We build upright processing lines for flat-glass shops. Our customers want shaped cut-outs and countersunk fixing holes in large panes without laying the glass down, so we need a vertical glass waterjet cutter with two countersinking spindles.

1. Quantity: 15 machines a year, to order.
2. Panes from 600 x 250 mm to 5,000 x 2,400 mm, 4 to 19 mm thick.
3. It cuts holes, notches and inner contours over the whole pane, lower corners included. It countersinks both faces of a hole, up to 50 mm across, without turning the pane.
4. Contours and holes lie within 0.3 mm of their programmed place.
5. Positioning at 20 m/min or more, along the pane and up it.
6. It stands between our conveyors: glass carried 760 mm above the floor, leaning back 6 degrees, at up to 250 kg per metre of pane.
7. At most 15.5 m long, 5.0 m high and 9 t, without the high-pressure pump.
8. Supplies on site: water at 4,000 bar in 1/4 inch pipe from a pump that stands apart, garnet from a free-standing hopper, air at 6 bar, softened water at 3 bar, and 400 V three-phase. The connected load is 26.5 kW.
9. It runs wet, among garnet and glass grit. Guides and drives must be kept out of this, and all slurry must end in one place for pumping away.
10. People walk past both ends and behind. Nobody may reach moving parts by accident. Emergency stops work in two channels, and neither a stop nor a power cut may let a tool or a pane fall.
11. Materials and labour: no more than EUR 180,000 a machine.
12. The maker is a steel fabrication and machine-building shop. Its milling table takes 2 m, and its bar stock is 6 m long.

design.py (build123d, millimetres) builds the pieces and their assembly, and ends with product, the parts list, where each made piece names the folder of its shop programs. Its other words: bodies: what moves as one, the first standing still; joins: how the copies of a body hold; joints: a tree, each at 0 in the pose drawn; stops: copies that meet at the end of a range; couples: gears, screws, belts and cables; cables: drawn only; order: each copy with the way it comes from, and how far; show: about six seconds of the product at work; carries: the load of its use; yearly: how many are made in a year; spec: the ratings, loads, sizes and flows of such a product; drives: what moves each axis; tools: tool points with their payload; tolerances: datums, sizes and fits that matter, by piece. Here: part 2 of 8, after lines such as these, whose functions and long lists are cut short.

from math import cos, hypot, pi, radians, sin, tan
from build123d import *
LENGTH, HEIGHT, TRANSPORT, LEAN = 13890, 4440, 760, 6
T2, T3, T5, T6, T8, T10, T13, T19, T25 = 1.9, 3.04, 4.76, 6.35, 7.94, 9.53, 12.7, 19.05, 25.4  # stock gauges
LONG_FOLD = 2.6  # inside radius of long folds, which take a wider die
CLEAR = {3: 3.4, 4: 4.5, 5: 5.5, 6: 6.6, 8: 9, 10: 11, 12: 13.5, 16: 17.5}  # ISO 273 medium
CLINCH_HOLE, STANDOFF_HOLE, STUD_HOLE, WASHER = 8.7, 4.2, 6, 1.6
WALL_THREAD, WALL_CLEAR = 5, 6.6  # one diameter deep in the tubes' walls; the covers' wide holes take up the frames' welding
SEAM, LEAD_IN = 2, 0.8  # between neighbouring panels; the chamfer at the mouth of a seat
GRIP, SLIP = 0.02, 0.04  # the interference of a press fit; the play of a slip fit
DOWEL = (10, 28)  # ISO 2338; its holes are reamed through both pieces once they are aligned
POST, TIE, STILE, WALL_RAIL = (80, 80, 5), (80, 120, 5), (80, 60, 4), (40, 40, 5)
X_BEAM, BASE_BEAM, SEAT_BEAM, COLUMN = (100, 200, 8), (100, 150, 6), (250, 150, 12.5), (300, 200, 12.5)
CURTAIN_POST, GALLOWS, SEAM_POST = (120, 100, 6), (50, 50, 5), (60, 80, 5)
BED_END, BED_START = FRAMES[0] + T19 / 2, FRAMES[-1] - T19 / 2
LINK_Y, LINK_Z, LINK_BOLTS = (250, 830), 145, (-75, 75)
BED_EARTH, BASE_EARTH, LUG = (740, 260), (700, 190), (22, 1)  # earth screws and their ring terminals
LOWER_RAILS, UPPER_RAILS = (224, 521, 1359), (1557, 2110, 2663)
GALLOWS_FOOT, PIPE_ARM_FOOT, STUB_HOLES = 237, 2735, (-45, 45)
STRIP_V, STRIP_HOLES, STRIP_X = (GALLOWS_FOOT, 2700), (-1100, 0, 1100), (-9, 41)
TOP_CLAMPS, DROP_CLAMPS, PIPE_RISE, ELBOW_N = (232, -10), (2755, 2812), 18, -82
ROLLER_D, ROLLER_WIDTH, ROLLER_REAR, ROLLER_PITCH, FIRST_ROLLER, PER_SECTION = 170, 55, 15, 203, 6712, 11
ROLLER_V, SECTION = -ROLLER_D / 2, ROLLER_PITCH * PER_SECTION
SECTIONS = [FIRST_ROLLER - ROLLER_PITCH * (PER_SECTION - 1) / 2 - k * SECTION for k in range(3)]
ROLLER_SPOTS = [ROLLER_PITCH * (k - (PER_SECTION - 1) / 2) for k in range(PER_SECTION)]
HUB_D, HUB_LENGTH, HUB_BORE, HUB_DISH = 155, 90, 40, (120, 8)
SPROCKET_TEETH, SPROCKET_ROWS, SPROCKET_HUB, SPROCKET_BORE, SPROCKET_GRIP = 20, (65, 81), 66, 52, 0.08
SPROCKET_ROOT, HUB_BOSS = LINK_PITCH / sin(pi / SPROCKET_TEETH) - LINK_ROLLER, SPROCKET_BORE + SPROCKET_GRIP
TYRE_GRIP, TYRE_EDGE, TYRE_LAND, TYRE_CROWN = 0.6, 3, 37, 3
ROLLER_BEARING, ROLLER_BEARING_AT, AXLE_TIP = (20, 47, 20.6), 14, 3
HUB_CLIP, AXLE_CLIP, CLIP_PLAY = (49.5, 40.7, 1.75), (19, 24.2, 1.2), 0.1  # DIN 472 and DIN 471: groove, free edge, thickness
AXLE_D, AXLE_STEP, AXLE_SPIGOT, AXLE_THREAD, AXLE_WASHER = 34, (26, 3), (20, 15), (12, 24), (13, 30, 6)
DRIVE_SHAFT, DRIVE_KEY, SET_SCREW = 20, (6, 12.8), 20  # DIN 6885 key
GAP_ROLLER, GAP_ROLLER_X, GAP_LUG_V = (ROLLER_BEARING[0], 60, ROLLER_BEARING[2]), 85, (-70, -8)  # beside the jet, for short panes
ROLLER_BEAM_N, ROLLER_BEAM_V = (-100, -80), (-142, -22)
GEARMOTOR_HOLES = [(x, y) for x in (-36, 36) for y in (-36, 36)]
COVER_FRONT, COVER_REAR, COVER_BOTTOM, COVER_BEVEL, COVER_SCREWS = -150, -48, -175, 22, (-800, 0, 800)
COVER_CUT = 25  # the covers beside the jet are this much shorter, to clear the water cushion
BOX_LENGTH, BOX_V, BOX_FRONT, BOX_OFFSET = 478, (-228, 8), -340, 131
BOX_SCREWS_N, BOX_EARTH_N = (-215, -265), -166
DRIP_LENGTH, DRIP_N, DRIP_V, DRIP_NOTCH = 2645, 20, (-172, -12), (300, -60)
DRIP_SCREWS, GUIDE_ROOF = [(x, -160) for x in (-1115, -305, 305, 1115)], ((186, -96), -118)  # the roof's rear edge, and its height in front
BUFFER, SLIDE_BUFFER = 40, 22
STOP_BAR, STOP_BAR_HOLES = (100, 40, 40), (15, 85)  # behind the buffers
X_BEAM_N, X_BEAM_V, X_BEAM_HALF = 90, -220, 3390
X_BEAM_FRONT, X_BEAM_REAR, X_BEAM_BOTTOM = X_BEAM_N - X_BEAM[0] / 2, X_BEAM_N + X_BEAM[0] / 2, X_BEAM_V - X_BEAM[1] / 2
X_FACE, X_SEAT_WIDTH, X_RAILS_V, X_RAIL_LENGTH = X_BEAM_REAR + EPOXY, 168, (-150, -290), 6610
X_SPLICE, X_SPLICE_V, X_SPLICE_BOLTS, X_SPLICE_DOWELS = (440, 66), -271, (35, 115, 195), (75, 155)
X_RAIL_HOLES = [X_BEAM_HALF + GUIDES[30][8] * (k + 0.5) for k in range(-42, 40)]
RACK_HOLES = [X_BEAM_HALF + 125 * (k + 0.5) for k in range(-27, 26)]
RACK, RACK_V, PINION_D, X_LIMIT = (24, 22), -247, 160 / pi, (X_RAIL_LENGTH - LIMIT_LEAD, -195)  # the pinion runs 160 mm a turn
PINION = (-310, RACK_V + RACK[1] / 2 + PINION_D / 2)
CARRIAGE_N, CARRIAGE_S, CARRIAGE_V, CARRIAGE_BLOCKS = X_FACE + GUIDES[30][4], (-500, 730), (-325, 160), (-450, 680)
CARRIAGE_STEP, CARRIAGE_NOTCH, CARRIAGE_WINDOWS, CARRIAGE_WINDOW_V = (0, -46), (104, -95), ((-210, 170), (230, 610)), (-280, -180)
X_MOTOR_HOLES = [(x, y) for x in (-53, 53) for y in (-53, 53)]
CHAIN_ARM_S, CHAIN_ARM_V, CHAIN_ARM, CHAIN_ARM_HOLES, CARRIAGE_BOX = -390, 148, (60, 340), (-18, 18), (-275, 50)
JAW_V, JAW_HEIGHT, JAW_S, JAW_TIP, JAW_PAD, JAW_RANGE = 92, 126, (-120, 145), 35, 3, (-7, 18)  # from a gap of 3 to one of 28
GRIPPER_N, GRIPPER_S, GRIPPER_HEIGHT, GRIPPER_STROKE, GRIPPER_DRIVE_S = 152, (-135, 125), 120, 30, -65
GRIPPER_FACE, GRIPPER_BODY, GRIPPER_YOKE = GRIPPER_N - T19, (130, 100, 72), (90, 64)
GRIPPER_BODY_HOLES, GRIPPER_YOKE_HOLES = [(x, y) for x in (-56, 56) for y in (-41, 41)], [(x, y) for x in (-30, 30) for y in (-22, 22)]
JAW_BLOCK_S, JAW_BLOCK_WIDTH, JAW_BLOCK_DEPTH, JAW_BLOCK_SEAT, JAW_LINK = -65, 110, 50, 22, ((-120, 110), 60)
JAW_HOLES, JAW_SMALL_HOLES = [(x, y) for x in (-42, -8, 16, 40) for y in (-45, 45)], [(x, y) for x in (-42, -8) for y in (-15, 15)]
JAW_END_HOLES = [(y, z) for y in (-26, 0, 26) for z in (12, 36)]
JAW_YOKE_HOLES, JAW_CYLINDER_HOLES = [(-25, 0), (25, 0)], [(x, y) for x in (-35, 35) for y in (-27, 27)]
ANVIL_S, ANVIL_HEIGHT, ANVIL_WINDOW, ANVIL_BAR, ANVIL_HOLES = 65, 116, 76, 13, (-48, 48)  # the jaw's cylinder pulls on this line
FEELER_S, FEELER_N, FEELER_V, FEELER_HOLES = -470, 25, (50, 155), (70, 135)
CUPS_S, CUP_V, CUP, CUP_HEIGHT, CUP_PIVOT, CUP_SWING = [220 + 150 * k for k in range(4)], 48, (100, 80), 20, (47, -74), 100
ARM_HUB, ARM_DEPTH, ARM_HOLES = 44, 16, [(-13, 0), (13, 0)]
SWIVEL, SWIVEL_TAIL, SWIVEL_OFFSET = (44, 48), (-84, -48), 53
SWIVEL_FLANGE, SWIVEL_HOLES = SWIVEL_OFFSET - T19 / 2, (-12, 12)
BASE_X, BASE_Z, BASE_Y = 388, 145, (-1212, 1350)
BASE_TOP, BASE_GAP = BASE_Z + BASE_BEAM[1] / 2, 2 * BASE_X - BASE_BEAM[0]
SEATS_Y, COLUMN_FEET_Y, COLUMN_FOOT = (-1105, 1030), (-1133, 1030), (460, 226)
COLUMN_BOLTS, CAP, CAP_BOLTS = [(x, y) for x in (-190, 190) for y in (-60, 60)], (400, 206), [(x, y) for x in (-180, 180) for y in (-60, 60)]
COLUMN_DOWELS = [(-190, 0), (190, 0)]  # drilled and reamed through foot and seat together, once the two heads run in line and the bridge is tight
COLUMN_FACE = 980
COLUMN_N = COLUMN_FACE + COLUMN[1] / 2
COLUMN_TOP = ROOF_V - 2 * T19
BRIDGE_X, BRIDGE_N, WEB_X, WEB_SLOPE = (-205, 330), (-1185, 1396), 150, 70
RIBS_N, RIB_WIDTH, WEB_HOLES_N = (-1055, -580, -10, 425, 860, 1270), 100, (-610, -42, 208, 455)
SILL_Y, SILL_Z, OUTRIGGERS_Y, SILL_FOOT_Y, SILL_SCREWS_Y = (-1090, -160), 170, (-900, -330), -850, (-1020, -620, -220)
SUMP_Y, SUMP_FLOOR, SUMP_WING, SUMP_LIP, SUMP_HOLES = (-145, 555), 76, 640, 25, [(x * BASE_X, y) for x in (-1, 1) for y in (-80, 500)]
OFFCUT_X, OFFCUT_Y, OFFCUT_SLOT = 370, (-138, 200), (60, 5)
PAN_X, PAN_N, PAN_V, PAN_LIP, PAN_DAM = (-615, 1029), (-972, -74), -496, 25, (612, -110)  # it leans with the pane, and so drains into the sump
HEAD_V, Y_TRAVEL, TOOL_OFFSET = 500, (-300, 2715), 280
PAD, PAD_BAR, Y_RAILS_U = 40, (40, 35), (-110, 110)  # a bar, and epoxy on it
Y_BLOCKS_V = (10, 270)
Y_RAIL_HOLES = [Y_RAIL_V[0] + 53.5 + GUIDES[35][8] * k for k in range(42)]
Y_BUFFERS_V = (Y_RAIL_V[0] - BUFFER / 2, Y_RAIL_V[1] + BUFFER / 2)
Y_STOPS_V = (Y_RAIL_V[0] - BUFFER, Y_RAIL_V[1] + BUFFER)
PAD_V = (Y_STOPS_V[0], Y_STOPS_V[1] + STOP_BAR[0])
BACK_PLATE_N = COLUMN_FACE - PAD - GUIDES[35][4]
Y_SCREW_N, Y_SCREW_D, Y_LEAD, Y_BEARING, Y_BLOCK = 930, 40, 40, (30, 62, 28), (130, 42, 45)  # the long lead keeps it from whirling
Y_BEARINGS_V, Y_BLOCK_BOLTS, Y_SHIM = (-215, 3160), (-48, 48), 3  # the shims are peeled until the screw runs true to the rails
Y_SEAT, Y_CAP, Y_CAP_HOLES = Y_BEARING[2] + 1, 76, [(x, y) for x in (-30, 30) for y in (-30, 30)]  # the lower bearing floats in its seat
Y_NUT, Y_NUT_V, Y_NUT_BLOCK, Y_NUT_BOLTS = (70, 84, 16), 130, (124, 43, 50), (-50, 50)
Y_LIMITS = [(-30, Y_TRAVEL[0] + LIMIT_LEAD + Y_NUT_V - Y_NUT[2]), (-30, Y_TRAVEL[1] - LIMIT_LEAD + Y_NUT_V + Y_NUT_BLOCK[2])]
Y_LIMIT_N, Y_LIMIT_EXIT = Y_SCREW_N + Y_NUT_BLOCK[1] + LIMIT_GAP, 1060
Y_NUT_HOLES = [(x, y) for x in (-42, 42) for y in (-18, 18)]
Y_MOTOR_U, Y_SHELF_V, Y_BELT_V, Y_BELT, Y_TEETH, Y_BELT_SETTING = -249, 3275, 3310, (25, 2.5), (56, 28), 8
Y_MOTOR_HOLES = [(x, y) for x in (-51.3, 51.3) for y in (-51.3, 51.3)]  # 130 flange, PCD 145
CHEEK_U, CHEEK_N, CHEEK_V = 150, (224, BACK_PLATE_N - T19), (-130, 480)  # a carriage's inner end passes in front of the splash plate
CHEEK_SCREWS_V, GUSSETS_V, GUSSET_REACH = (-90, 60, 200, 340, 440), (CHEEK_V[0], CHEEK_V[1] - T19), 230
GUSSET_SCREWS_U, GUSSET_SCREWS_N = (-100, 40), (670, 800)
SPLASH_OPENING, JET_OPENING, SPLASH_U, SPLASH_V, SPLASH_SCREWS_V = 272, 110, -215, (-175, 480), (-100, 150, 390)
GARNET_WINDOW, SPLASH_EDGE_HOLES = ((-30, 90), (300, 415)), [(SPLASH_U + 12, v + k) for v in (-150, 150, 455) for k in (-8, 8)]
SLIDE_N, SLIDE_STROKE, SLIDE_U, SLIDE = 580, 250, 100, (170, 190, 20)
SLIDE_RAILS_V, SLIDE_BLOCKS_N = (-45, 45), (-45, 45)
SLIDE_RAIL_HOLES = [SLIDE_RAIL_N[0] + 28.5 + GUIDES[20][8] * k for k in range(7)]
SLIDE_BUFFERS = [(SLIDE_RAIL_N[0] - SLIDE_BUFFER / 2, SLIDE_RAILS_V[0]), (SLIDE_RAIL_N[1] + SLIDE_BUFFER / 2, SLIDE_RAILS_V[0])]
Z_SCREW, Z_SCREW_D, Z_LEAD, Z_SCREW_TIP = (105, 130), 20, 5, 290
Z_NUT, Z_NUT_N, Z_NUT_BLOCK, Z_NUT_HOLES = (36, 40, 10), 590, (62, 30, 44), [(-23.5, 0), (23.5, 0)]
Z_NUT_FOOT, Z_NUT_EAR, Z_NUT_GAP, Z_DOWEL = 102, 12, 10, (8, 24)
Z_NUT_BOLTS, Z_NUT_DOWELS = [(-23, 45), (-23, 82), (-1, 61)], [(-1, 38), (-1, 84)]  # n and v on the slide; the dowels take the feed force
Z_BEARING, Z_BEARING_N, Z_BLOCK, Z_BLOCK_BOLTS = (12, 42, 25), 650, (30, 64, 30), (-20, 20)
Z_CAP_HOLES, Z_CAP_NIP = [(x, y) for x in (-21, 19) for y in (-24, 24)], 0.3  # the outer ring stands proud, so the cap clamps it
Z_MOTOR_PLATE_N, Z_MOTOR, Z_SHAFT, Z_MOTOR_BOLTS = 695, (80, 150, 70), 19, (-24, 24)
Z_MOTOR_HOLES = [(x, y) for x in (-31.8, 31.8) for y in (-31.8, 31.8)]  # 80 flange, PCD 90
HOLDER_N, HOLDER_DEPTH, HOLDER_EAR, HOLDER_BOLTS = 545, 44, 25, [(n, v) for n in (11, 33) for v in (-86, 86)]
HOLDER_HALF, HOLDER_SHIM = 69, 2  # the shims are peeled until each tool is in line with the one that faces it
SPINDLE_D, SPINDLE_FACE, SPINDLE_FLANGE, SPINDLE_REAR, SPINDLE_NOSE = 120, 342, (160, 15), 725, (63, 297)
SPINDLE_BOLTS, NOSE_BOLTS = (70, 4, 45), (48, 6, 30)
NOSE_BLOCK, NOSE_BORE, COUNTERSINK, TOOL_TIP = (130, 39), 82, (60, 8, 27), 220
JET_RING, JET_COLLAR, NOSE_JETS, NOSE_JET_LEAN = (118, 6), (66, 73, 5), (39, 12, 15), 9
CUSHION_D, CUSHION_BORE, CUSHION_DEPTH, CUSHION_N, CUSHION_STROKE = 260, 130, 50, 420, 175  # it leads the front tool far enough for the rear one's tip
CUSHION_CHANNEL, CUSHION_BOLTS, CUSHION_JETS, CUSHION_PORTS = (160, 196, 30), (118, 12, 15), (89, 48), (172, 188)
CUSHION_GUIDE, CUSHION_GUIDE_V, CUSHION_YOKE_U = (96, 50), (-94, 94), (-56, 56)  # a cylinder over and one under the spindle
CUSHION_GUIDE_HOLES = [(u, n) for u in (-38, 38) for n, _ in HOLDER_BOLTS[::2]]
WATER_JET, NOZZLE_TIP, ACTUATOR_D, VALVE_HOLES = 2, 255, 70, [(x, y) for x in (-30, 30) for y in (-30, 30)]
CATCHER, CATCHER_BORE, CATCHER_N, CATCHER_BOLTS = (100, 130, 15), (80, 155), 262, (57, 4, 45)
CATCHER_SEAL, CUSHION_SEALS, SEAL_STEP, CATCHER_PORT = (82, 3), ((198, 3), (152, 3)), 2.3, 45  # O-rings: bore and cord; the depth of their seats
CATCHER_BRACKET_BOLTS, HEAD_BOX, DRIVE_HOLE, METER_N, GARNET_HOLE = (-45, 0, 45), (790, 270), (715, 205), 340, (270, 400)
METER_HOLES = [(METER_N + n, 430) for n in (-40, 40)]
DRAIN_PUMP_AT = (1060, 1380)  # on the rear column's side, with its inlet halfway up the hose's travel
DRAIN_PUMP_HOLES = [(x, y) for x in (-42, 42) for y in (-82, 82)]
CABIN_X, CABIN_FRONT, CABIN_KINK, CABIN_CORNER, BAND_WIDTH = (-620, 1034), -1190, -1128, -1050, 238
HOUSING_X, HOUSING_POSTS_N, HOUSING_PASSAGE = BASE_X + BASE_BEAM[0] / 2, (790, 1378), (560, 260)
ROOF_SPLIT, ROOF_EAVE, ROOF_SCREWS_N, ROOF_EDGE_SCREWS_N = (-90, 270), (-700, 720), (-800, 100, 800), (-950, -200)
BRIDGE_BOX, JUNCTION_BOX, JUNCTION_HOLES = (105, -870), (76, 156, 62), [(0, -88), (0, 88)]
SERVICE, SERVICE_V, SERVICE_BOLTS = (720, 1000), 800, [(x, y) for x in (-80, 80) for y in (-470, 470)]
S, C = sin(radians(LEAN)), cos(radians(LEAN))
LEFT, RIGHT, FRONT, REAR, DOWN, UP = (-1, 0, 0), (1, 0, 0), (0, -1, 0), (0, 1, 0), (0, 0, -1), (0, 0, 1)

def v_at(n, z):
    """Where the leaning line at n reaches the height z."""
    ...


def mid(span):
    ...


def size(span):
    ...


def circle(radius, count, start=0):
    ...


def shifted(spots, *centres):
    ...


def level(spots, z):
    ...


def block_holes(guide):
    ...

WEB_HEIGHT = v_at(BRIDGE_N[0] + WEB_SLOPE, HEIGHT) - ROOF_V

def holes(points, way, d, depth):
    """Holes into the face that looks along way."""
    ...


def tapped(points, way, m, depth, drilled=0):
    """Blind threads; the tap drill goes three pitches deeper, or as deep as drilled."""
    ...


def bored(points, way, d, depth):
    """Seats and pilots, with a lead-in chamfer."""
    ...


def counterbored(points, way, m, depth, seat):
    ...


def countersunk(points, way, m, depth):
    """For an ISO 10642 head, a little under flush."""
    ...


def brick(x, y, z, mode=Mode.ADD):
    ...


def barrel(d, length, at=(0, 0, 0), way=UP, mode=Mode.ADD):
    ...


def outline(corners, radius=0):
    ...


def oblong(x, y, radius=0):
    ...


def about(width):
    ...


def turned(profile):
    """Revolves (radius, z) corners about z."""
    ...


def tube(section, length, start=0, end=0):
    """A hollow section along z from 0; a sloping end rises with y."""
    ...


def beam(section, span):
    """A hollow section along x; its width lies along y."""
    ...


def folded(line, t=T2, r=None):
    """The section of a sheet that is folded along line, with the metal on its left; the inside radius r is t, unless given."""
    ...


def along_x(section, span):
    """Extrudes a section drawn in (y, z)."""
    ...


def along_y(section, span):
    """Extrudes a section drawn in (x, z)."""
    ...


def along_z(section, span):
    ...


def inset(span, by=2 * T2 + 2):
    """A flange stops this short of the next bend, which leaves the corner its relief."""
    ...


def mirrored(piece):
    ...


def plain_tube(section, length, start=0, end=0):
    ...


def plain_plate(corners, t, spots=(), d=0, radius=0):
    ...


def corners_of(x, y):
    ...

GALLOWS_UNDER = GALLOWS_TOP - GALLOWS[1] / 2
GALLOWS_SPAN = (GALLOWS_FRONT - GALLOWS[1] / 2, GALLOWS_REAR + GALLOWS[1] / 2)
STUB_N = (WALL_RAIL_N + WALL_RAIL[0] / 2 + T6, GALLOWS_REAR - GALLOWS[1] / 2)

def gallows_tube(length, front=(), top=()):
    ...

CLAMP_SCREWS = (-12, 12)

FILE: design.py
def make_gallows_leg():
    return gallows_tube(GALLOWS_UNDER - GALLOWS_FOOT, [(0, mid(STRIP_V) + v - GALLOWS_FOOT) for v in STRIP_HOLES])


def make_gallows_post():
    return gallows_tube(GALLOWS_UNDER - UPPER_RAILS[1] + GALLOWS[1])


def make_pipe_arm():
    return gallows_tube(size(GALLOWS_SPAN), [(x, n - GALLOWS_SPAN[0]) for n in (*TOP_CLAMPS, ELBOW_N) for x in CLAMP_SCREWS])


def make_pipe_arm_drop():
    return gallows_tube(GALLOWS_UNDER - PIPE_ARM_FOOT, [(x, v - PIPE_ARM_FOOT) for v in DROP_CLAMPS for x in CLAMP_SCREWS])


def make_pipe_arm_post():
    return gallows_tube(GALLOWS_UNDER - UPPER_RAILS[2] + GALLOWS[1])


def make_stub():
    return gallows_tube(size(STUB_N))


def make_stub_plate():
    return plain_plate(corners_of(about(120), about(60)), T6, [(x, 0) for x in STUB_HOLES], CLEAR[WALL_THREAD], radius=5)


# ---------------------------------------------------------------- conveyor

def roller_hub(bore):
    """Dished behind, with a boss for the sprocket in front; its rim is knurled for the tyre."""
    dish, deep, boss = HUB_DISH[0] / 2, HUB_DISH[1], HUB_BOSS / 2
    turned([*bore, (dish, deep), (dish, 0), (HUB_D / 2 - 1, 0), (HUB_D / 2, 1), (HUB_D / 2, ROLLER_WIDTH), (boss, ROLLER_WIDTH),
            (boss, HUB_LENGTH - LEAD_IN), (boss - LEAD_IN, HUB_LENGTH)])


def make_roller_hub():
    seat, floor, groove = (ROLLER_BEARING[1] - GRIP) / 2, ROLLER_BEARING_AT + ROLLER_BEARING[2], HUB_CLIP[2] + CLIP_PLAY
    with BuildPart() as part:
        roller_hub([(HUB_BORE / 2, HUB_LENGTH), (HUB_BORE / 2, floor), (seat, floor), (seat, HUB_DISH[1] + 1), (seat + 1, HUB_DISH[1])])
        barrel(HUB_CLIP[0], groove, (0, 0, ROLLER_BEARING_AT), DOWN, Mode.SUBTRACT)
    return part.part


def make_drive_hub():
    with BuildPart() as part:
        roller_hub([(DRIVE_SHAFT / 2, HUB_LENGTH), (DRIVE_SHAFT / 2, HUB_DISH[1])])
        brick((0, DRIVE_KEY[1]), about(DRIVE_KEY[0]), (0, HUB_LENGTH), Mode.SUBTRACT)
        holes([(0, HUB_BOSS / 2, mid(SPROCKET_ROWS))], REAR, 6, HUB_BOSS / 2)  # the set screw, reached through the sprocket
    return part.part


def make_tyre():
    bore, tread = HUB_D / 2 - TYRE_GRIP, ROLLER_D / 2
    with BuildPart() as part:
        turned([(bore, 0), (tread - 1, 0), (tread, TYRE_EDGE), (tread, TYRE_LAND), (tread - TYRE_CROWN, ROLLER_WIDTH), (bore, ROLLER_WIDTH)])
    return part.part


AXLE_LENGTH = ROLLER_REAR - ROLLER_BEAM_N[1] - ROLLER_BEARING_AT


def make_roller_axle():
    """Its spigot sits in a reamed hole of the beam, and the screw draws its shoulder tight."""
    seat, width, root, groove = ROLLER_BEARING[0] / 2, ROLLER_BEARING[2], AXLE_CLIP[0] / 2, AXLE_CLIP[2] + CLIP_PLAY
    step, body, spigot, end = AXLE_STEP[0] / 2, AXLE_D / 2, (AXLE_SPIGOT[0] - SLIP) / 2, AXLE_LENGTH + AXLE_SPIGOT[1]
    with BuildPart() as part:
        turned([(0, -AXLE_TIP), (seat - 0.5, -AXLE_TIP), (seat, 0.5 - AXLE_TIP), (seat, -groove), (root, -groove), (root, 0), (seat, 0), (seat, width),
                (step, width), (step, width + AXLE_STEP[1]), (body, width + AXLE_STEP[1]), (body, AXLE_LENGTH), (spigot, AXLE_LENGTH),
                (spigot, end - LEAD_IN), (spigot - LEAD_IN, end), (0, end)])
        tapped([(0, 0, end)], UP, *AXLE_THREAD)
    return part.part


def make_roller_beam():
    t, span = size(ROLLER_BEAM_N), [v - ROLLER_V for v in ROLLER_BEAM_V]
    with BuildPart() as part:
        extrude(oblong(about(SECTION), span), t)
        holes([(x, 0, t) for x in ROLLER_SPOTS[1:]], UP, AXLE_SPIGOT[0], t)
        holes([(ROLLER_SPOTS[0], 0, t)], UP, DRIVE_SHAFT + 5, t)
        holes(level(shifted(GEARMOTOR_HOLES, (ROLLER_SPOTS[0], 0)), t), UP, 8, t)
        tapped([(x, span[1], t / 2) for x in COVER_SCREWS], REAR, 6, 14)
    return part.part


GAP_LUG, GAP_ROLLER_V = (SECTIONS[-1] - SECTION / 2 - 60, SECTIONS[-1] - SECTION / 2), -GAP_ROLLER[1] / 2


def make_gap_lug():
    """Welded to the roller beam's inner end."""
    return plain_plate(corners_of([GAP_ROLLER_X - d for d in GAP_LUG[::-1]], [v - GAP_ROLLER_V for v in GAP_LUG_V]), size(ROLLER_BEAM_N), [(0, 0)],
                       AXLE_SPIGOT[0])


COVER_TOP = ROLLER_BEAM_V[1] + T2


def left_rail_cover(cut=0):
    start, end = about(SECTION - SEAM)
    line = [(COVER_REAR, COVER_TOP), (COVER_FRONT + COVER_BEVEL, COVER_TOP), (COVER_FRONT, COVER_TOP - COVER_BEVEL), (COVER_FRONT, COVER_BOTTOM)]
    with BuildPart() as part:
        along_x(folded(line, r=LONG_FOLD), (start, end - cut))
        holes([(x, mid(ROLLER_BEAM_N), COVER_TOP) for x in COVER_SCREWS], UP, CLEAR[6], T2)
        with BuildSketch(Plane.XZ.offset(-COVER_FRONT)):  # for the gearmotor's neck
            with Locations((ROLLER_SPOTS[0], ROLLER_V - 60)):
                SlotCenterToCenter(120, 56, rotation=90)
        extrude(amount=-T2, mode=Mode.SUBTRACT)
    return part.part


def make_left_rail_cover():
    return left_rail_cover()


def make_right_rail_cover():
    return mirrored(make_left_rail_cover())


def make_left_inner_rail_cover():
    """Ends outside the water cushion's rim."""
    return left_rail_cover(COVER_CUT)


def make_right_inner_rail_cover():
    return mirrored(make_left_inner_rail_cover())


def make_motor_box():
    rear, x = COVER_FRONT - 1, about(BOX_LENGTH)
    with BuildPart() as part:
        along_x(folded([(rear, BOX_V[1]), (BOX_FRONT, BOX_V[1]), (BOX_FRONT, BOX_V[0]), (rear, BOX_V[0])]), inset(x, 2 * T2 + 1))
        along_z(folded([(x[0], rear), (x[0], BOX_FRONT), (x[1], BOX_FRONT), (x[1], rear)]), inset(BOX_V, 2 * T2 + 1))
        holes([(side * BOX_OFFSET, n, BOX_V[0]) for side in (-1, 1) for n in BOX_SCREWS_N], DOWN, CLEAR[6], T2)
        holes([(0, BOX_EARTH_N, BOX_V[0])], DOWN, STUD_HOLE, T2)
    return part.part


DRIP_STRIPS = [DRIP_LENGTH * k for k in (-2, -1, 0, 1, 2)]
DRIP_SPACER = X_BEAM_FRONT - T2 - DRIP_N


def drip_strip(notch):
    """Stands behind the rollers; the roof's water runs down behind it, into the trough."""
    with BuildPart() as part:
        with BuildSketch():
            add(oblong(about(DRIP_LENGTH - SEAM), DRIP_V))
            if notch:
                add(oblong(about(DRIP_NOTCH[0]), (DRIP_NOTCH[1], 10), 10), mode=Mode.SUBTRACT)
        extrude(amount=T2)
        holes(level(DRIP_SCREWS, T2), UP, CLEAR[6], T2)
    return part.part


def make_drip_strip():
    return drip_strip(False)


def make_middle_drip_strip():
    """Notched for the catcher."""
    return drip_strip(True)


def make_guide_roof():
    """Covers the X beam, its rails and its rack, and sheds the slurry forward, away from them."""
    (edge, low), front = GUIDE_ROOF, X_BEAM_FRONT - T2
    with BuildPart() as part:
        along_x(folded([edge, (front, low), (front, DRIP_V[0])], r=LONG_FOLD), about(DRIP_LENGTH - 0.2))
        holes([(x, front, v) for x, v in DRIP_SCREWS], FRONT, CLEAR[6], T2)
    return part.part


# ---------------------------------------------------------------- X axes

X_SEAT_HOLES = {8: [(d, v) for d in X_RAIL_HOLES for v in X_RAILS_V] + [(X_RAIL_LENGTH + BUFFER / 2, X_RAILS_V[0])],
                6: [(d, RACK_V) for d in RACK_HOLES], 12: [X_LIMIT]}  # M12 x 1 for the limit sensor


def make_right_x_beam():
    """Half of a bed's beam, from the butt weld in its middle; its holes suit both beds."""
    half, face, depth = X_BEAM_HALF, X_BEAM[0] / 2, 2 * X_BEAM[2]
    with BuildPart() as part:
        beam(X_BEAM, (0, half))
        for m, points in X_SEAT_HOLES.items():
            holes(sorted({(abs(d - half), face, v - X_BEAM_V) for d, v in points}), REAR, m, depth)
        holes([(X_RAIL_LENGTH + BUFFER + x - half, face, X_RAILS_V[0] - X_BEAM_V) for x in STOP_BAR_HOLES], REAR, 10, depth)
        holes([(abs(d + x - half), -face, v - X_BEAM_V) for d in DRIP_STRIPS for x, v in DRIP_SCREWS if d + x > 0], FRONT, 6, depth)
        for d, row in ((10, X_SPLICE_BOLTS), (DOWEL[0] - GRIP, X_SPLICE_DOWELS)):
            holes([(half - x, -face, X_SPLICE_V - X_BEAM_V) for x in row], FRONT, d, depth)
            holes([(half - x, 0, -X_BEAM[1] / 2) for x in row], DOWN, d, depth)
    return part.part


def make_left_x_beam():
    return mirrored(make_right_x_beam())


def make_stop_bar():
    """Backs a buffer, and comes off to let the guide blocks run onto their rail."""
    length, width, height = STOP_BAR
    with BuildPart() as part:
        brick((0, length), about(width), (0, height))
        holes([(x, 0, height) for x in STOP_BAR_HOLES], UP, CLEAR[10], height)
    return part.part


SPLICE_BOLT_SPOTS, SPLICE_DOWEL_SPOTS = ([(side * x, 0) for side in (-1, 1) for x in row] for row in (X_SPLICE_BOLTS, X_SPLICE_DOWELS))


def make_x_splice():
    """Two of them tie the beds' X beams together under the jet."""
    with BuildPart() as part:
        extrude(oblong(about(X_SPLICE[0]), about(X_SPLICE[1]), 5), T19)
        holes(level(SPLICE_BOLT_SPOTS, T19), UP, CLEAR[10], T19)
        holes(level(SPLICE_DOWEL_SPOTS, T19), UP, DOWEL[0] - GRIP, T19)
    return part.part


CARRIAGE_BLOCK_HOLES = shifted(block_holes(30), *((s, v) for s in CARRIAGE_BLOCKS for v in X_RAILS_V))
SWIVELS = [(s - SWIVEL_OFFSET - SWIVEL[0] / 2, mid(SWIVEL_TAIL)) for s in CUPS_S]
CARRIAGE_TOOL_HOLES = shifted([(s, 0) for s in SWIVEL_HOLES], *SWIVELS) + [(FEELER_S, v) for v in FEELER_HOLES]
GRIPPER_YOKE_SPOTS = shifted(GRIPPER_YOKE_HOLES, (GRIPPER_DRIVE_S, JAW_V))
GRIPPER_TOOL_HOLES = shifted(JAW_CYLINDER_HOLES, (ANVIL_S, 0)) + shifted(GRIPPER_BODY_HOLES, (GRIPPER_DRIVE_S, 0)) + [(ANVIL_S, v) for v in ANVIL_HOLES]


def make_carriage_plate():
    """Behind the pane it stays under the rollers' tops; the cups fold back into its notches."""
    (outer, inner), (bottom, top), (step, low), (notch, floor) = CARRIAGE_S, CARRIAGE_V, CARRIAGE_STEP, CARRIAGE_NOTCH
    last = CUPS_S[-1] - notch / 2
    with BuildPart() as part:
        with BuildSketch():
            add(outline([(outer, bottom), (inner, bottom), (inner, floor), (last, floor), (last, low), (step, low), (step, top), (outer, top)], 4))
            for s in CUPS_S[:-1]:
                add(oblong((s - notch / 2, s + notch / 2), (floor, 0), 4), mode=Mode.SUBTRACT)
            for window in CARRIAGE_WINDOWS:
                add(oblong(window, CARRIAGE_WINDOW_V, 30), mode=Mode.SUBTRACT)
        extrude(amount=T19)
        holes(level([PINION], T19), UP, 70.4, T19)
        holes(level(shifted(JUNCTION_HOLES, CARRIAGE_BOX), T19), UP, 6, T19)
        holes(level([CARRIAGE_BOX], T19), UP, 40, T19)
        holes([(CHAIN_ARM_S + s, CHAIN_ARM_V, T19) for s in CHAIN_ARM_HOLES], UP, CLEAR[6], T19)
        holes(level(shifted(X_MOTOR_HOLES, PINION), T19), UP, 8, T19)
        holes(level(CARRIAGE_BLOCK_HOLES + GRIPPER_YOKE_SPOTS, T19), UP, CLEAR[8], T19)
        holes(level(CARRIAGE_TOOL_HOLES, T19), UP, CLEAR[6], T19)
        tapped([(inner, X_BEAM_V, T19 / 2)], RIGHT, 5, 14)
    return part.part


def make_chain_arm():
    """Reaches back from the carriage to the end of its energy chain."""
    with BuildPart() as part:
        extrude(oblong(about(CHAIN_ARM[0]), (0, CHAIN_ARM[1])), T13)
        tapped([(s, 0, T13 / 2) for s in CHAIN_ARM_HOLES], FRONT, 6, 14)
    return part.part


def make_gripper_plate():
    """Carries jaw and anvil, and draws both back behind the wall's face, so that panes pass along the rollers."""
    with BuildPart() as part:
        with BuildSketch():
            add(oblong(GRIPPER_S, about(GRIPPER_HEIGHT), 8))
            with Locations((GRIPPER_DRIVE_S, 0)):
                RectangleRounded(GRIPPER_YOKE[0] + 4, GRIPPER_YOKE[1] + 4, 6, mode=Mode.SUBTRACT)
        extrude(amount=T19)
        countersunk(level(GRIPPER_TOOL_HOLES, 0), DOWN, 6, T19)
    return part.part


def make_jaw_plate():
    heel, tip, half = JAW_S[0] - JAW_BLOCK_S, JAW_S[1] - JAW_BLOCK_S, JAW_HEIGHT / 2
    with BuildPart() as part:
        extrude(outline([(heel, -half), (tip - JAW_TIP, -half), (tip, JAW_TIP - half), (tip, half - JAW_TIP), (tip - JAW_TIP, half), (heel, half)], 4), T13)
        counterbored(level(JAW_HOLES, T13), UP, 6, T13, 6.5)
        holes(level(JAW_SMALL_HOLES, T13), UP, CLEAR[4], T13)
    return part.part


def make_jaw_block():
    with BuildPart() as part:
        extrude(oblong(about(JAW_BLOCK_WIDTH), about(JAW_HEIGHT), 4), JAW_BLOCK_DEPTH)
        tapped(level(JAW_HOLES, JAW_BLOCK_DEPTH), UP, 6, 14)
        counterbored(level(JAW_YOKE_HOLES, JAW_BLOCK_DEPTH), UP, 8, JAW_BLOCK_DEPTH, JAW_BLOCK_SEAT)
        tapped([(-JAW_BLOCK_WIDTH / 2, y, z) for y, z in JAW_END_HOLES], LEFT, 8, 10)  # for edge stops
    return part.part


def make_jaw_link():
    """Reaches from the cylinder behind the anvil out past the pane's edge, so that the cylinder pulls in line with the pads."""
    span, height = JAW_LINK
    with BuildPart() as part:
        extrude(oblong(span, about(height), 4), T13)
        holes(level(shifted(JAW_YOKE_HOLES, (JAW_BLOCK_S, 0)), T13), UP, 8, T13)
        countersunk(level(shifted(JAW_YOKE_HOLES, (ANVIL_S, 0)), T13), UP, 8, T13)
    return part.part


def make_jaw_pad():
    return plain_plate(corners_of(about(T19 - 1), about(ANVIL_HEIGHT - 4)), JAW_PAD, radius=2)


def make_anvil():
    """Backs the pane behind the jaw, and straddles the jaw's cylinder."""
    reach = GRIPPER_FACE - JAW_PAD
    with BuildPart() as part:
        with BuildSketch():
            add(oblong((-reach, 0), about(ANVIL_HEIGHT)))
            add(oblong((ANVIL_BAR - reach, 10), about(ANVIL_WINDOW), 5), mode=Mode.SUBTRACT)
        extrude(amount=T19)
        tapped([(0, v, T19 / 2) for v in ANVIL_HOLES], RIGHT, 6, 14)
    return part.part


def make_feeler():
    """Trails the carriage through the slot, and pushes offcuts out of its way."""
    with BuildPart() as part:
        extrude(oblong((FEELER_N - CARRIAGE_N, 0), FEELER_V), T13)
        tapped([(0, v, T13 / 2) for v in FEELER_HOLES], RIGHT, 6, 14)
    return part.part


def make_cup_arm():
    """Turns about its origin, from behind the pane to flat on its back."""
    nose, rise, hub = CUP_HEIGHT - CUP_PIVOT[0], CUP_V - CUP_PIVOT[1], ARM_HUB / 2
    with BuildPart() as part:
        with BuildSketch():
            add(outline([(1 - hub, 0), (hub - 1, 0), (nose + ARM_DEPTH, rise + 18), (nose, rise + 18), (nose, rise - 18)]))
            Circle(hub)
        extrude(amount=T19)
        holes(level(ARM_HOLES, T19), UP, CLEAR[6], T19)
        holes([(nose, rise, T19 / 2)], LEFT, 10, 2 * ARM_DEPTH)
    return part.part


# ---------------------------------------------------------------- tower frame

def make_base_beam():
    with BuildPart() as part:
        beam(BASE_BEAM, BASE_Y)
        holes([(y, 0, BASE_BEAM[1] / 2) for y in sorted({y for _, y in SUMP_HOLES})], UP, 6, 2 * BASE_BEAM[2])
        for way in (FRONT, REAR):
            holes([(BASE_EARTH[0], way[1] * BASE_BEAM[0] / 2, BASE_EARTH[1] - BASE_Z)], way, 6, 2 * BASE_BEAM[2])
    return part.part


def seat_beam(k):
    with BuildPart() as part:
        beam(SEAT_BEAM, about(BASE_GAP))
        holes(level(shifted(COLUMN_BOLTS, (0, COLUMN_FEET_Y[k] - SEATS_Y[k])), SEAT_BEAM[1] / 2), UP, 12, 1.5 * SEAT_BEAM[2])
        holes(level(shifted(COLUMN_DOWELS, (0, COLUMN_FEET_Y[k] - SEATS_Y[k])), SEAT_BEAM[1] / 2), UP, DOWEL[0] - GRIP, 1.5 * SEAT_BEAM[2])
    return part.part


def make_front_seat():
    return seat_beam(0)


def make_rear_seat():
    return seat_beam(1)


LINK_LENGTH = BED_START - T19 - HOUSING_X


def make_link():
    return plain_tube(POST, LINK_LENGTH)


def make_link_plate():
    return plain_plate(corners_of(about(200), about(110)), T19, [(y, 0) for y in LINK_BOLTS], CLEAR[16], radius=8)


SILLS_X = (CABIN_X[0] + T2 + X_BEAM[0] / 2, CABIN_X[1] - T2 - X_BEAM[0] / 2)
SILL_SCREWS = [(y, z) for y in SILL_SCREWS_Y for z in (SILL_Z - 70, SILL_Z + 70)]


def make_sill():
    with BuildPart() as part:
        beam(X_BEAM, SILL_Y)
        holes([(y, X_BEAM[0] / 2, z - SILL_Z) for y, z in SILL_SCREWS], REAR, 6, 2 * X_BEAM[2])
    return part.part


def make_left_outrigger():
    return plain_tube(POST, -SILLS_X[0] - X_BEAM[0] / 2 - HOUSING_X)


def make_right_outrigger():
    return plain_tube(POST, SILLS_X[1] - X_BEAM[0] / 2 - HOUSING_X)


COLUMN_FEET_V = [v_at(side * COLUMN_N, BASE_TOP + T19) for side in (-1, 1)]
Y_BLOCK_CENTRES = (Y_BEARINGS_V[0] - Y_BLOCK[2] / 2, Y_BEARINGS_V[1] + Y_BLOCK[2] / 2)

def column(k, slope):
    """Its foot is cut to stand level; the face toward the pane is -y."""
    foot, face, depth = COLUMN_FEET_V[k], COLUMN[1] / 2, 1.5 * COLUMN[2]
    with BuildPart() as part:
        tube(COLUMN, COLUMN_TOP - foot, start=slope)
        holes([(u, -face, v - foot) for u in Y_BLOCK_BOLTS for v in Y_BLOCK_CENTRES], FRONT, 10, depth)
        holes([(u, -face, v - foot) for u, v in Y_LIMITS], FRONT, 12, depth)  # M12 x 1 for the limit sensors
        holes([(-COLUMN[0] / 2, Y_LIMIT_EXIT - COLUMN_N, v - foot) for _, v in Y_LIMITS], LEFT, CLEAR[12], depth)
        if k:
            holes([(x, face, SERVICE_V + v - foot) for x, v in SERVICE_BOLTS], REAR, 8, depth)
            holes([(-COLUMN[0] / 2, n - COLUMN_N, v - foot) for n, v in shifted(DRAIN_PUMP_HOLES, DRAIN_PUMP_AT)], LEFT, 6, depth)
    return part.part


def make_front_column():
    return column(0, -LEAN)


def make_rear_column():
    return column(1, LEAN)


def make_column_foot():
    with BuildPart() as part:
        extrude(oblong(about(COLUMN_FOOT[0]), about(COLUMN_FOOT[1]), 8), T19)
        holes(level(COLUMN_BOLTS, T19), UP, CLEAR[12], T19)
        holes(level(COLUMN_DOWELS, T19), UP, DOWEL[0] - GRIP, T19)
    return part.part


def make_column_cap():
    return plain_plate(corners_of(about(CAP[0]), about(CAP[1])), T19, CAP_BOLTS, 10, radius=8)


def make_rail_pad():
    width, height = PAD_BAR
    with BuildPart() as part:
        brick(PAD_V, about(width), (0, height))
        tapped([(v, 0, height) for v in (*Y_RAIL_HOLES, *Y_BUFFERS_V)], UP, 8, 18)
        tapped([(Y_STOPS_V[1] + v, 0, height) for v in STOP_BAR_HOLES], UP, 10, 18)
    return part.part


def make_stop_lug():
    """Welded to the column and to a rail pad's foot; it backs the lower buffer."""
    return plain_plate(corners_of(about(PAD_BAR[0]), (0, PAD + BUFFER)), T19)


def make_motor_shelf():
    """Its origin is on the motor's axis; the motor slides in the slots to tension the belt."""
    edge = -COLUMN[0] / 2 - Y_MOTOR_U
    with BuildPart() as part:
        with BuildSketch():
            add(outline([(-75, -72), (edge, -72), (edge, 200), (edge - 40, 200), (-75, 75)]))
            SlotCenterToCenter(Y_BELT_SETTING, 110.6, mode=Mode.SUBTRACT)
            with Locations(*Y_MOTOR_HOLES):
                SlotCenterToCenter(Y_BELT_SETTING, 9.6, mode=Mode.SUBTRACT)
        extrude(amount=T10)
    return part.part


BRIDGE_BOLTS = shifted(CAP_BOLTS, (0, -COLUMN_N), (0, COLUMN_N))
ROOF_SCREWS = [[(x + lap, n) for n in ROOF_SCREWS_N] for x, lap in zip(ROOF_SPLIT, (-25, 25))]


def make_bridge_flange():
    with BuildPart() as part:
        extrude(oblong(BRIDGE_X, BRIDGE_N, 8), T19)
        countersunk(level(BRIDGE_BOLTS, T19), UP, 10, T19)
        holes(level(ROOF_SCREWS[0] + ROOF_SCREWS[1] + shifted(JUNCTION_HOLES, BRIDGE_BOX), T19), UP, 6, T19)
        holes(level([BRIDGE_BOX], T19), UP, 64, T19)  # for the cables
    return part.part


def make_bridge_web():
    (front, rear), row = BRIDGE_N, WEB_HEIGHT - 36
    corners = [(front, 0), (rear, 0), (rear, 40), (rear - WEB_SLOPE, WEB_HEIGHT), (front + WEB_SLOPE, WEB_HEIGHT), (front, 40)]
    with BuildPart() as part:
        extrude(outline(corners), T19)
        holes([(front + 90, row, T19), (rear - 80, row, T19)], UP, 30, T19)  # lifting holes
        holes([(n, row + 12, T19) for n in WEB_HOLES_N], UP, 22, T19)
    return part.part


def make_bridge_rib():
    return plain_plate([(0, 0), (RIB_WIDTH, 0), (RIB_WIDTH, 20), (25, WEB_HEIGHT), (0, WEB_HEIGHT)], T13)


SUMP_SIDE = [(BASE_GAP / 2 - 3, SUMP_FLOOR), (BASE_GAP / 2 - 3, BASE_TOP), (SUMP_WING, BASE_TOP), (SUMP_WING, BASE_TOP + SUMP_LIP)]
SUMP_LINE = [(-x, z) for x, z in SUMP_SIDE[::-1]] + SUMP_SIDE


def make_sump():
    """Hangs between the base beams; its wings reach under the troughs."""
    with BuildPart() as part:
        along_y(folded(SUMP_LINE), SUMP_Y)
        holes(level(SUMP_HOLES, BASE_TOP + T2), UP, CLEAR[6], T2)
    return part.part


def make_sump_end():
    """Welded on watertight."""
    return plain_plate(SUMP_LINE, T2)


def make_offcut_screen():
    """Lies loose on the sump's wings, and keeps offcuts and cullet from the pump."""
    front, rear = OFFCUT_Y
    with BuildPart() as part:
        along_x(folded([(front, SUMP_LIP - 2), (front, 0), (rear, 0), (rear, SUMP_LIP - 2)], T3), about(2 * OFFCUT_X))
        with BuildSketch():
            with Locations((0, mid(OFFCUT_Y))), GridLocations(80, 24, 8, 12):
                SlotOverall(*OFFCUT_SLOT)
        extrude(amount=T3, mode=Mode.SUBTRACT)
    return part.part


def make_floor_rail():
    return plain_tube(WALL_RAIL, size(SILLS_X) - X_BEAM[0])


def make_floor_pan():
    """The cabin's wet floor. A dam in front of the right bed leads its water to the open edge over the sump."""
    (left, right), (front, edge), (spout, dam), relief = PAN_X, PAN_N, PAN_DAM, 2 * T3 + 1
    with BuildPart() as part:
        along_y(folded([(left, PAN_LIP), (left, 0), (spout, 0)], T3), (front + relief, edge))
        along_y(folded([(spout, 0), (right, 0), (right, PAN_LIP)], T3), (front + relief, dam - relief))
        along_x(folded([(front, PAN_LIP), (front, 0), (dam - relief, 0)], T3), (left + relief, right - relief))
        along_x(folded([(front + relief, 0), (dam, 0), (dam, PAN_LIP)], T3), (spout + relief, right - relief))
    return part.part


FLOOR_RAIL_TOP = BASE_TOP + WALL_RAIL[1]


def make_pan_rib():
    """Welded under the pan; it stands on the floor rails."""
    front, rear = OUTRIGGERS_Y[0] - WALL_RAIL[0] / 2, OUTRIGGERS_Y[1] + WALL_RAIL[0] / 2
    return plain_plate([(front, FLOOR_RAIL_TOP), (rear, FLOOR_RAIL_TOP), *((y, TRANSPORT + (PAN_V - y * S) / C) for y in (rear, front))], T3)


# ---------------------------------------------------------------- Y carriages

def make_y_bearing_block():
    """The bearing lies between a lip on the side of the thread, and the cap or the brake."""
    width, front, height = Y_BLOCK
    back = COLUMN_FACE - Y_SHIM - Y_SCREW_N
    with BuildPart() as part:
        extrude(outline([(-width / 2, back), (-width / 2, 10 - front), (10 - width / 2, -front), (width / 2 - 10, -front), (width / 2, 10 - front),
                         (width / 2, back)]), height)
        bored([(0, 0, height)], UP, Y_BEARING[1], Y_SEAT)
        holes([(0, 0, height)], UP, Y_BEARING[1] - 8, height)
        tapped(level(Y_CAP_HOLES, height), UP, 5, 10)
        counterbored([(u, -front, height / 2) for u in Y_BLOCK_BOLTS], FRONT, 10, front + back, 24)
    return part.part


def make_y_bearing_cap():
    with BuildPart() as part:
        extrude(oblong(about(Y_CAP), about(Y_CAP), 4), T5)
        holes([(0, 0, T5)], UP, Y_BEARING[1] - 8, T5)
        holes(level(Y_CAP_HOLES, T5), UP, CLEAR[5], T5)
    return part.part


def make_y_nut_block():
    width, back, height = Y_NUT_BLOCK
    front = Y_SCREW_N - BACK_PLATE_N
    with BuildPart() as part:
        extrude(oblong(about(width), (-front, back), 4), height)
        bored([(0, 0, height)], UP, Y_NUT[0] + 0.1, height)
        tapped(level(Y_NUT_HOLES, height), UP, 8, 16)
        tapped([(u, -front, height / 2) for u in Y_NUT_BOLTS], FRONT, 10, 19)
    return part.part


CHEEK_MID = CHEEK_U + T19 / 2
Y_BLOCK_HOLES = shifted(block_holes(35), *((u, v) for u in Y_RAILS_U for v in Y_BLOCKS_V))
Y_NUT_SPOTS = [(u, Y_NUT_V + Y_NUT_BLOCK[2] / 2) for u in Y_NUT_BOLTS]
CHEEK_EDGE_SPOTS, GUSSET_EDGE_SPOTS = [(CHEEK_MID, v) for v in CHEEK_SCREWS_V], [(u, v + T19 / 2) for u in GUSSET_SCREWS_U for v in GUSSETS_V]


def make_back_plate():
    with BuildPart() as part:
        extrude(oblong((2 - CHEEK_U, CHEEK_U + T19 + 6), (CHEEK_V[0] - 6, CHEEK_V[1] + 6), 4), T19)
        holes(level(Y_BLOCK_HOLES + CHEEK_EDGE_SPOTS, T19), UP, CLEAR[8], T19)
        countersunk(level(GUSSET_EDGE_SPOTS, 0), DOWN, 8, T19)
        holes(level(Y_NUT_SPOTS, T19), UP, CLEAR[10], T19)
    return part.part


def make_gusset():
    with BuildPart() as part:
        extrude(outline([(0, 0), (10 - 2 * CHEEK_U, 0), (10 - 2 * CHEEK_U, -35), (-35, -GUSSET_REACH), (0, -GUSSET_REACH)]), T19)
        tapped([(u - CHEEK_U, 0, T19 / 2) for u in GUSSET_SCREWS_U], REAR, 8, 18)
        tapped([(0, n - CHEEK_N[1], T19 / 2) for n in GUSSET_SCREWS_N], RIGHT, 8, 18)
    return part.part


SLIDE_DRIVE_HOLES = shifted([(Z_BEARING_N - Z_BLOCK[2] / 2, v) for v in Z_BLOCK_BOLTS] + [(Z_MOTOR_PLATE_N + T13 / 2, v) for v in Z_MOTOR_BOLTS],
                            (0, Z_SCREW[1]))
SLIDE_RAIL_SPOTS = [(n, v) for n in SLIDE_RAIL_HOLES for v in SLIDE_RAILS_V]
GUSSET_SPOTS = [(n, v + T19 / 2) for n in GUSSET_SCREWS_N for v in GUSSETS_V]
CATCHER_SPOTS = [(CATCHER_N + T19 / 2, TOOL_OFFSET + v) for v in CATCHER_BRACKET_BOLTS]


def cheek(slides, bracket=(), meter=()):
    """Stands out from the back plate toward the pane, and carries the slides on its inner face."""
    lifts = [(0, v) for v in slides]
    with BuildPart() as part:
        extrude(oblong(CHEEK_N, CHEEK_V), T19)
        holes(level(shifted(SLIDE_RAIL_SPOTS + SLIDE_BUFFERS, *lifts) + list(meter), T19), UP, 5, T19)
        holes(level(shifted(SLIDE_DRIVE_HOLES, *lifts), T19), UP, CLEAR[6], T19)
        holes(level(GUSSET_SPOTS + list(bracket), T19), UP, CLEAR[8], T19)
        holes(level(shifted(JUNCTION_HOLES, HEAD_BOX), T19), UP, 6, T19)
        holes(level([HEAD_BOX], T19), UP, 64, T19)  # for the cables and hoses
        holes(level([DRIVE_HOLE], T19), UP, 44, T19)  # for the drives' cables
        if meter:
            holes(level([GARNET_HOLE], T19), UP, 22, T19)
        tapped([(CHEEK_N[1], v, T19 / 2) for v in CHEEK_SCREWS_V], RIGHT, 8, 18)
        tapped([(CHEEK_N[0], v, T19 / 2) for v in SPLASH_SCREWS_V], LEFT, 6, 16)
    return part.part


def make_front_cheek():
    return cheek((0, TOOL_OFFSET), meter=METER_HOLES)


def make_rear_cheek():
    return cheek((0,), bracket=CATCHER_SPOTS)


def make_splash_plate():
    with BuildPart() as part:
        extrude(oblong((SPLASH_U, CHEEK_U + T19 + 6), SPLASH_V, 6), T3)
        holes([(0, 0, T3)], UP, SPLASH_OPENING, T3)
        extrude(oblong((SPLASH_U + 35, -100), about(80), 15), T3, mode=Mode.SUBTRACT)  # for the cushion's hoses
        holes([(0, TOOL_OFFSET, T3)], UP, JET_OPENING, T3)
        extrude(oblong(*GARNET_WINDOW, 15), T3, mode=Mode.SUBTRACT)  # the garnet hose follows the nozzle through it
        holes([(CHEEK_MID, v, T3) for v in SPLASH_SCREWS_V], UP, CLEAR[6], T3)
        holes(level(SPLASH_EDGE_HOLES, T3), UP, CLEAR[5], T3)
    return part.part


# ---------------------------------------------------------------- slides and tools

SLIDE_BLOCK_HOLES = shifted(block_holes(20), *((n, v) for n in SLIDE_BLOCKS_N for v in SLIDE_RAILS_V))
HOLDER_SPOTS = [(HOLDER_N - SLIDE_N - n, v) for n, v in HOLDER_BOLTS]


def make_slide_plate():
    """Its top face, with the counterbores, looks toward the tool."""
    length, height, t = SLIDE
    with BuildPart() as part:
        extrude(oblong(about(length), about(height), 4), t)
        counterbored(level(SLIDE_BLOCK_HOLES, t), UP, 5, t, 9)
        holes(level(HOLDER_SPOTS, t), UP, 8, t)
        holes([(n, -v, t) for n, v in Z_NUT_BOLTS], UP, 8, t)
        holes([(n, -v, t) for n, v in Z_NUT_DOWELS], UP, Z_DOWEL[0] - GRIP, t)
    return part.part


def make_z_nut_block():
    """Its origin is on the screw's axis; an ear reaches down over the slide plate's face."""
    width, top, depth = Z_NUT_BLOCK
    edge, face = SLIDE[1] / 2 - Z_SCREW[1], SLIDE_U - Z_SCREW[0]
    under, ear = edge + Z_NUT_GAP, face - Z_NUT_EAR
    with BuildPart() as part:
        with BuildSketch() as sketch:
            add(outline([(ear, -Z_NUT_FOOT), (face, -Z_NUT_FOOT), (face, under), (width / 2, under), (width / 2, top), (-width / 2, top),
                         (-width / 2, under + 8), (ear, edge)]))
            fillet([sketch.vertices().sort_by_distance(corner)[0] for corner in ((face, under, 0), (ear, edge, 0))], 7.5)
        extrude(amount=depth)
        bored([(0, 0, depth)], UP, Z_NUT[0] + 0.1, depth)
        tapped(level(Z_NUT_HOLES, 0), DOWN, 5, 12)
        for spots, d in ((Z_NUT_BOLTS, CLEAR[8]), (Z_NUT_DOWELS, Z_DOWEL[0] - GRIP)):
            holes([(ear, v - Z_SCREW[1], Z_NUT_N - SLIDE_N - n) for n, v in spots], LEFT, d, Z_NUT_EAR)
    return part.part


Z_REACH = CHEEK_U - Z_SCREW[0]


def make_z_bearing_block():
    (front, height, depth), face = Z_BLOCK, Z_BLOCK[2] - Z_CAP_NIP
    with BuildPart() as part:
        extrude(oblong((-front, Z_REACH), about(height), 3), face)
        bored([(0, 0, face)], UP, Z_BEARING[1], Z_BEARING[2] - Z_CAP_NIP)
        holes([(0, 0, face)], UP, Z_BEARING[1] - 7, face)
        tapped([(Z_REACH, v, depth / 2) for v in Z_BLOCK_BOLTS], RIGHT, 6, 14)
        tapped(level(Z_CAP_HOLES, face), UP, 5, 10)
    return part.part


def make_z_bearing_cap():
    with BuildPart() as part:
        extrude(oblong(about(2 * Z_BLOCK[0]), about(Z_BLOCK[1]), 4), T5)
        holes([(0, 0, T5)], UP, Z_BEARING[1] - 7, T5)
        holes(level(Z_CAP_HOLES, T5), UP, CLEAR[5], T5)
    return part.part


def make_z_motor_plate():
    flange, _, pilot = Z_MOTOR
    with BuildPart() as part:
        extrude(oblong((-flange / 2 - 3, Z_REACH), about(flange + 6), 3), T13)
        bored([(0, 0, T13)], UP, pilot + 0.1, T13)
        holes(level(Z_MOTOR_HOLES, T13), UP, 5, T13)
        tapped([(Z_REACH, v, T13 / 2) for v in Z_MOTOR_BOLTS], RIGHT, 6, 13, 15)
    return part.part


def tool_holder(reach, half, bore):
    """A block round the tool's axis, with two ears that lie on a shim on the slide plate."""
    ear, root, foot = SLIDE[1] / 2, SLIDE_U - HOLDER_EAR, SLIDE_U - HOLDER_SHIM
    with BuildSketch() as sketch:
        add(outline([(-reach, 16 - half), (16 - reach, -half), (root, -half), (root, -ear), (foot, -ear), (foot, ear), (root, ear),
                     (root, half), (16 - reach, half), (-reach, half - 16)]))
        fillet([sketch.vertices().sort_by_distance((root, side * half, 0))[0] for side in (-1, 1)], 8)
    extrude(sketch.sketch, HOLDER_DEPTH)
    bored([(0, 0, HOLDER_DEPTH)], UP, bore, HOLDER_DEPTH)
    holes([(root, v, n) for n, v in HOLDER_BOLTS], LEFT, CLEAR[8], HOLDER_EAR)


def make_spindle_holder():
    with BuildPart() as part:
        tool_holder(HOLDER_HALF, HOLDER_HALF, SPINDLE_D + 0.1)
        tapped(level(circle(*SPINDLE_BOLTS), HOLDER_DEPTH), UP, 8, 18, HOLDER_DEPTH)
        for way in (FRONT, REAR):
            tapped([(u, way[1] * HOLDER_HALF, n) for u, n in CUSHION_GUIDE_HOLES], way, 6, 12)
    return part.part


def make_head_holder():
    with BuildPart() as part:
        tool_holder(50, 50, ACTUATOR_D + 0.2)
        holes(level(VALVE_HOLES, HOLDER_DEPTH), UP, CLEAR[6], HOLDER_DEPTH)
    return part.part


def make_nose_block():
    """Sits on the rear spindle's nose; with the jet ring in it, its bore is a ring channel for water."""
    side, depth = NOSE_BLOCK
    with BuildPart() as part:
        extrude(oblong(about(side), about(side), 20), depth)
        bored([(0, 0, depth)], UP, NOSE_BORE, depth)
        holes(level(circle(*NOSE_BOLTS), depth), UP, CLEAR[6], depth)
        holes([(-side / 2, 0, depth / 2)], LEFT, 14.5, side / 2)
        holes([(-side / 2, 0, depth / 2)], LEFT, 16, 16)  # M16 x 1.5 for the water fitting
    return part.part


def make_jet_ring():
    """Its jets lean inward, and flood the glass where the countersink cuts."""
    (d, t), (bore, collar, land), back, fit = JET_RING, JET_COLLAR, -NOSE_BLOCK[1], (NOSE_BORE - SLIP) / 2
    with BuildPart() as part:
        turned([(bore / 2, back), (fit, back), (fit, back + land), (collar / 2, back + land), (collar / 2, 0), (d / 2, 0), (d / 2, t), (bore / 2, t)])
        countersunk(level(circle(*NOSE_BOLTS), t), UP, 6, t)
        with Locations((0, 0, t)), PolarLocations(*NOSE_JETS), Locations(Rot(0, -NOSE_JET_LEAN, 0)):
            Cylinder(WATER_JET / 2, 2.5 * t, mode=Mode.SUBTRACT)
    return part.part


CUSHION_YOKE_HOLES = [(u, v) for v in CUSHION_GUIDE_V for u in CUSHION_YOKE_U]


def make_cushion_ring():
    """Two ports feed the recess in its front, which the face closes to a ring channel."""
    rim, bore, depth, (_, outer, deep), seat = CUSHION_D / 2, CUSHION_BORE / 2, CUSHION_DEPTH, CUSHION_CHANNEL, CUSHION_SEALS[0][0] / 2 + CUSHION_SEALS[0][1]
    with BuildPart() as part:
        turned([(bore, 0), (rim, 0), (rim, depth - 1), (rim - 1, depth), (seat, depth), (seat, depth - SEAL_STEP), (outer / 2, depth - SEAL_STEP),
                (outer / 2, depth - deep), (bore, depth - deep)])
        tapped(level(circle(*CUSHION_BOLTS), depth), UP, 5, 10)
        tapped(level(CUSHION_YOKE_HOLES, 0), DOWN, 6, 12)
        for angle in CUSHION_PORTS:
            way = (cos(radians(angle)), sin(radians(angle)), 0)
            holes([(rim * way[0], rim * way[1], depth - deep / 2)], way, 16, rim - outer / 2 + 3)  # M16 x 1.5 for the water fittings
    return part.part
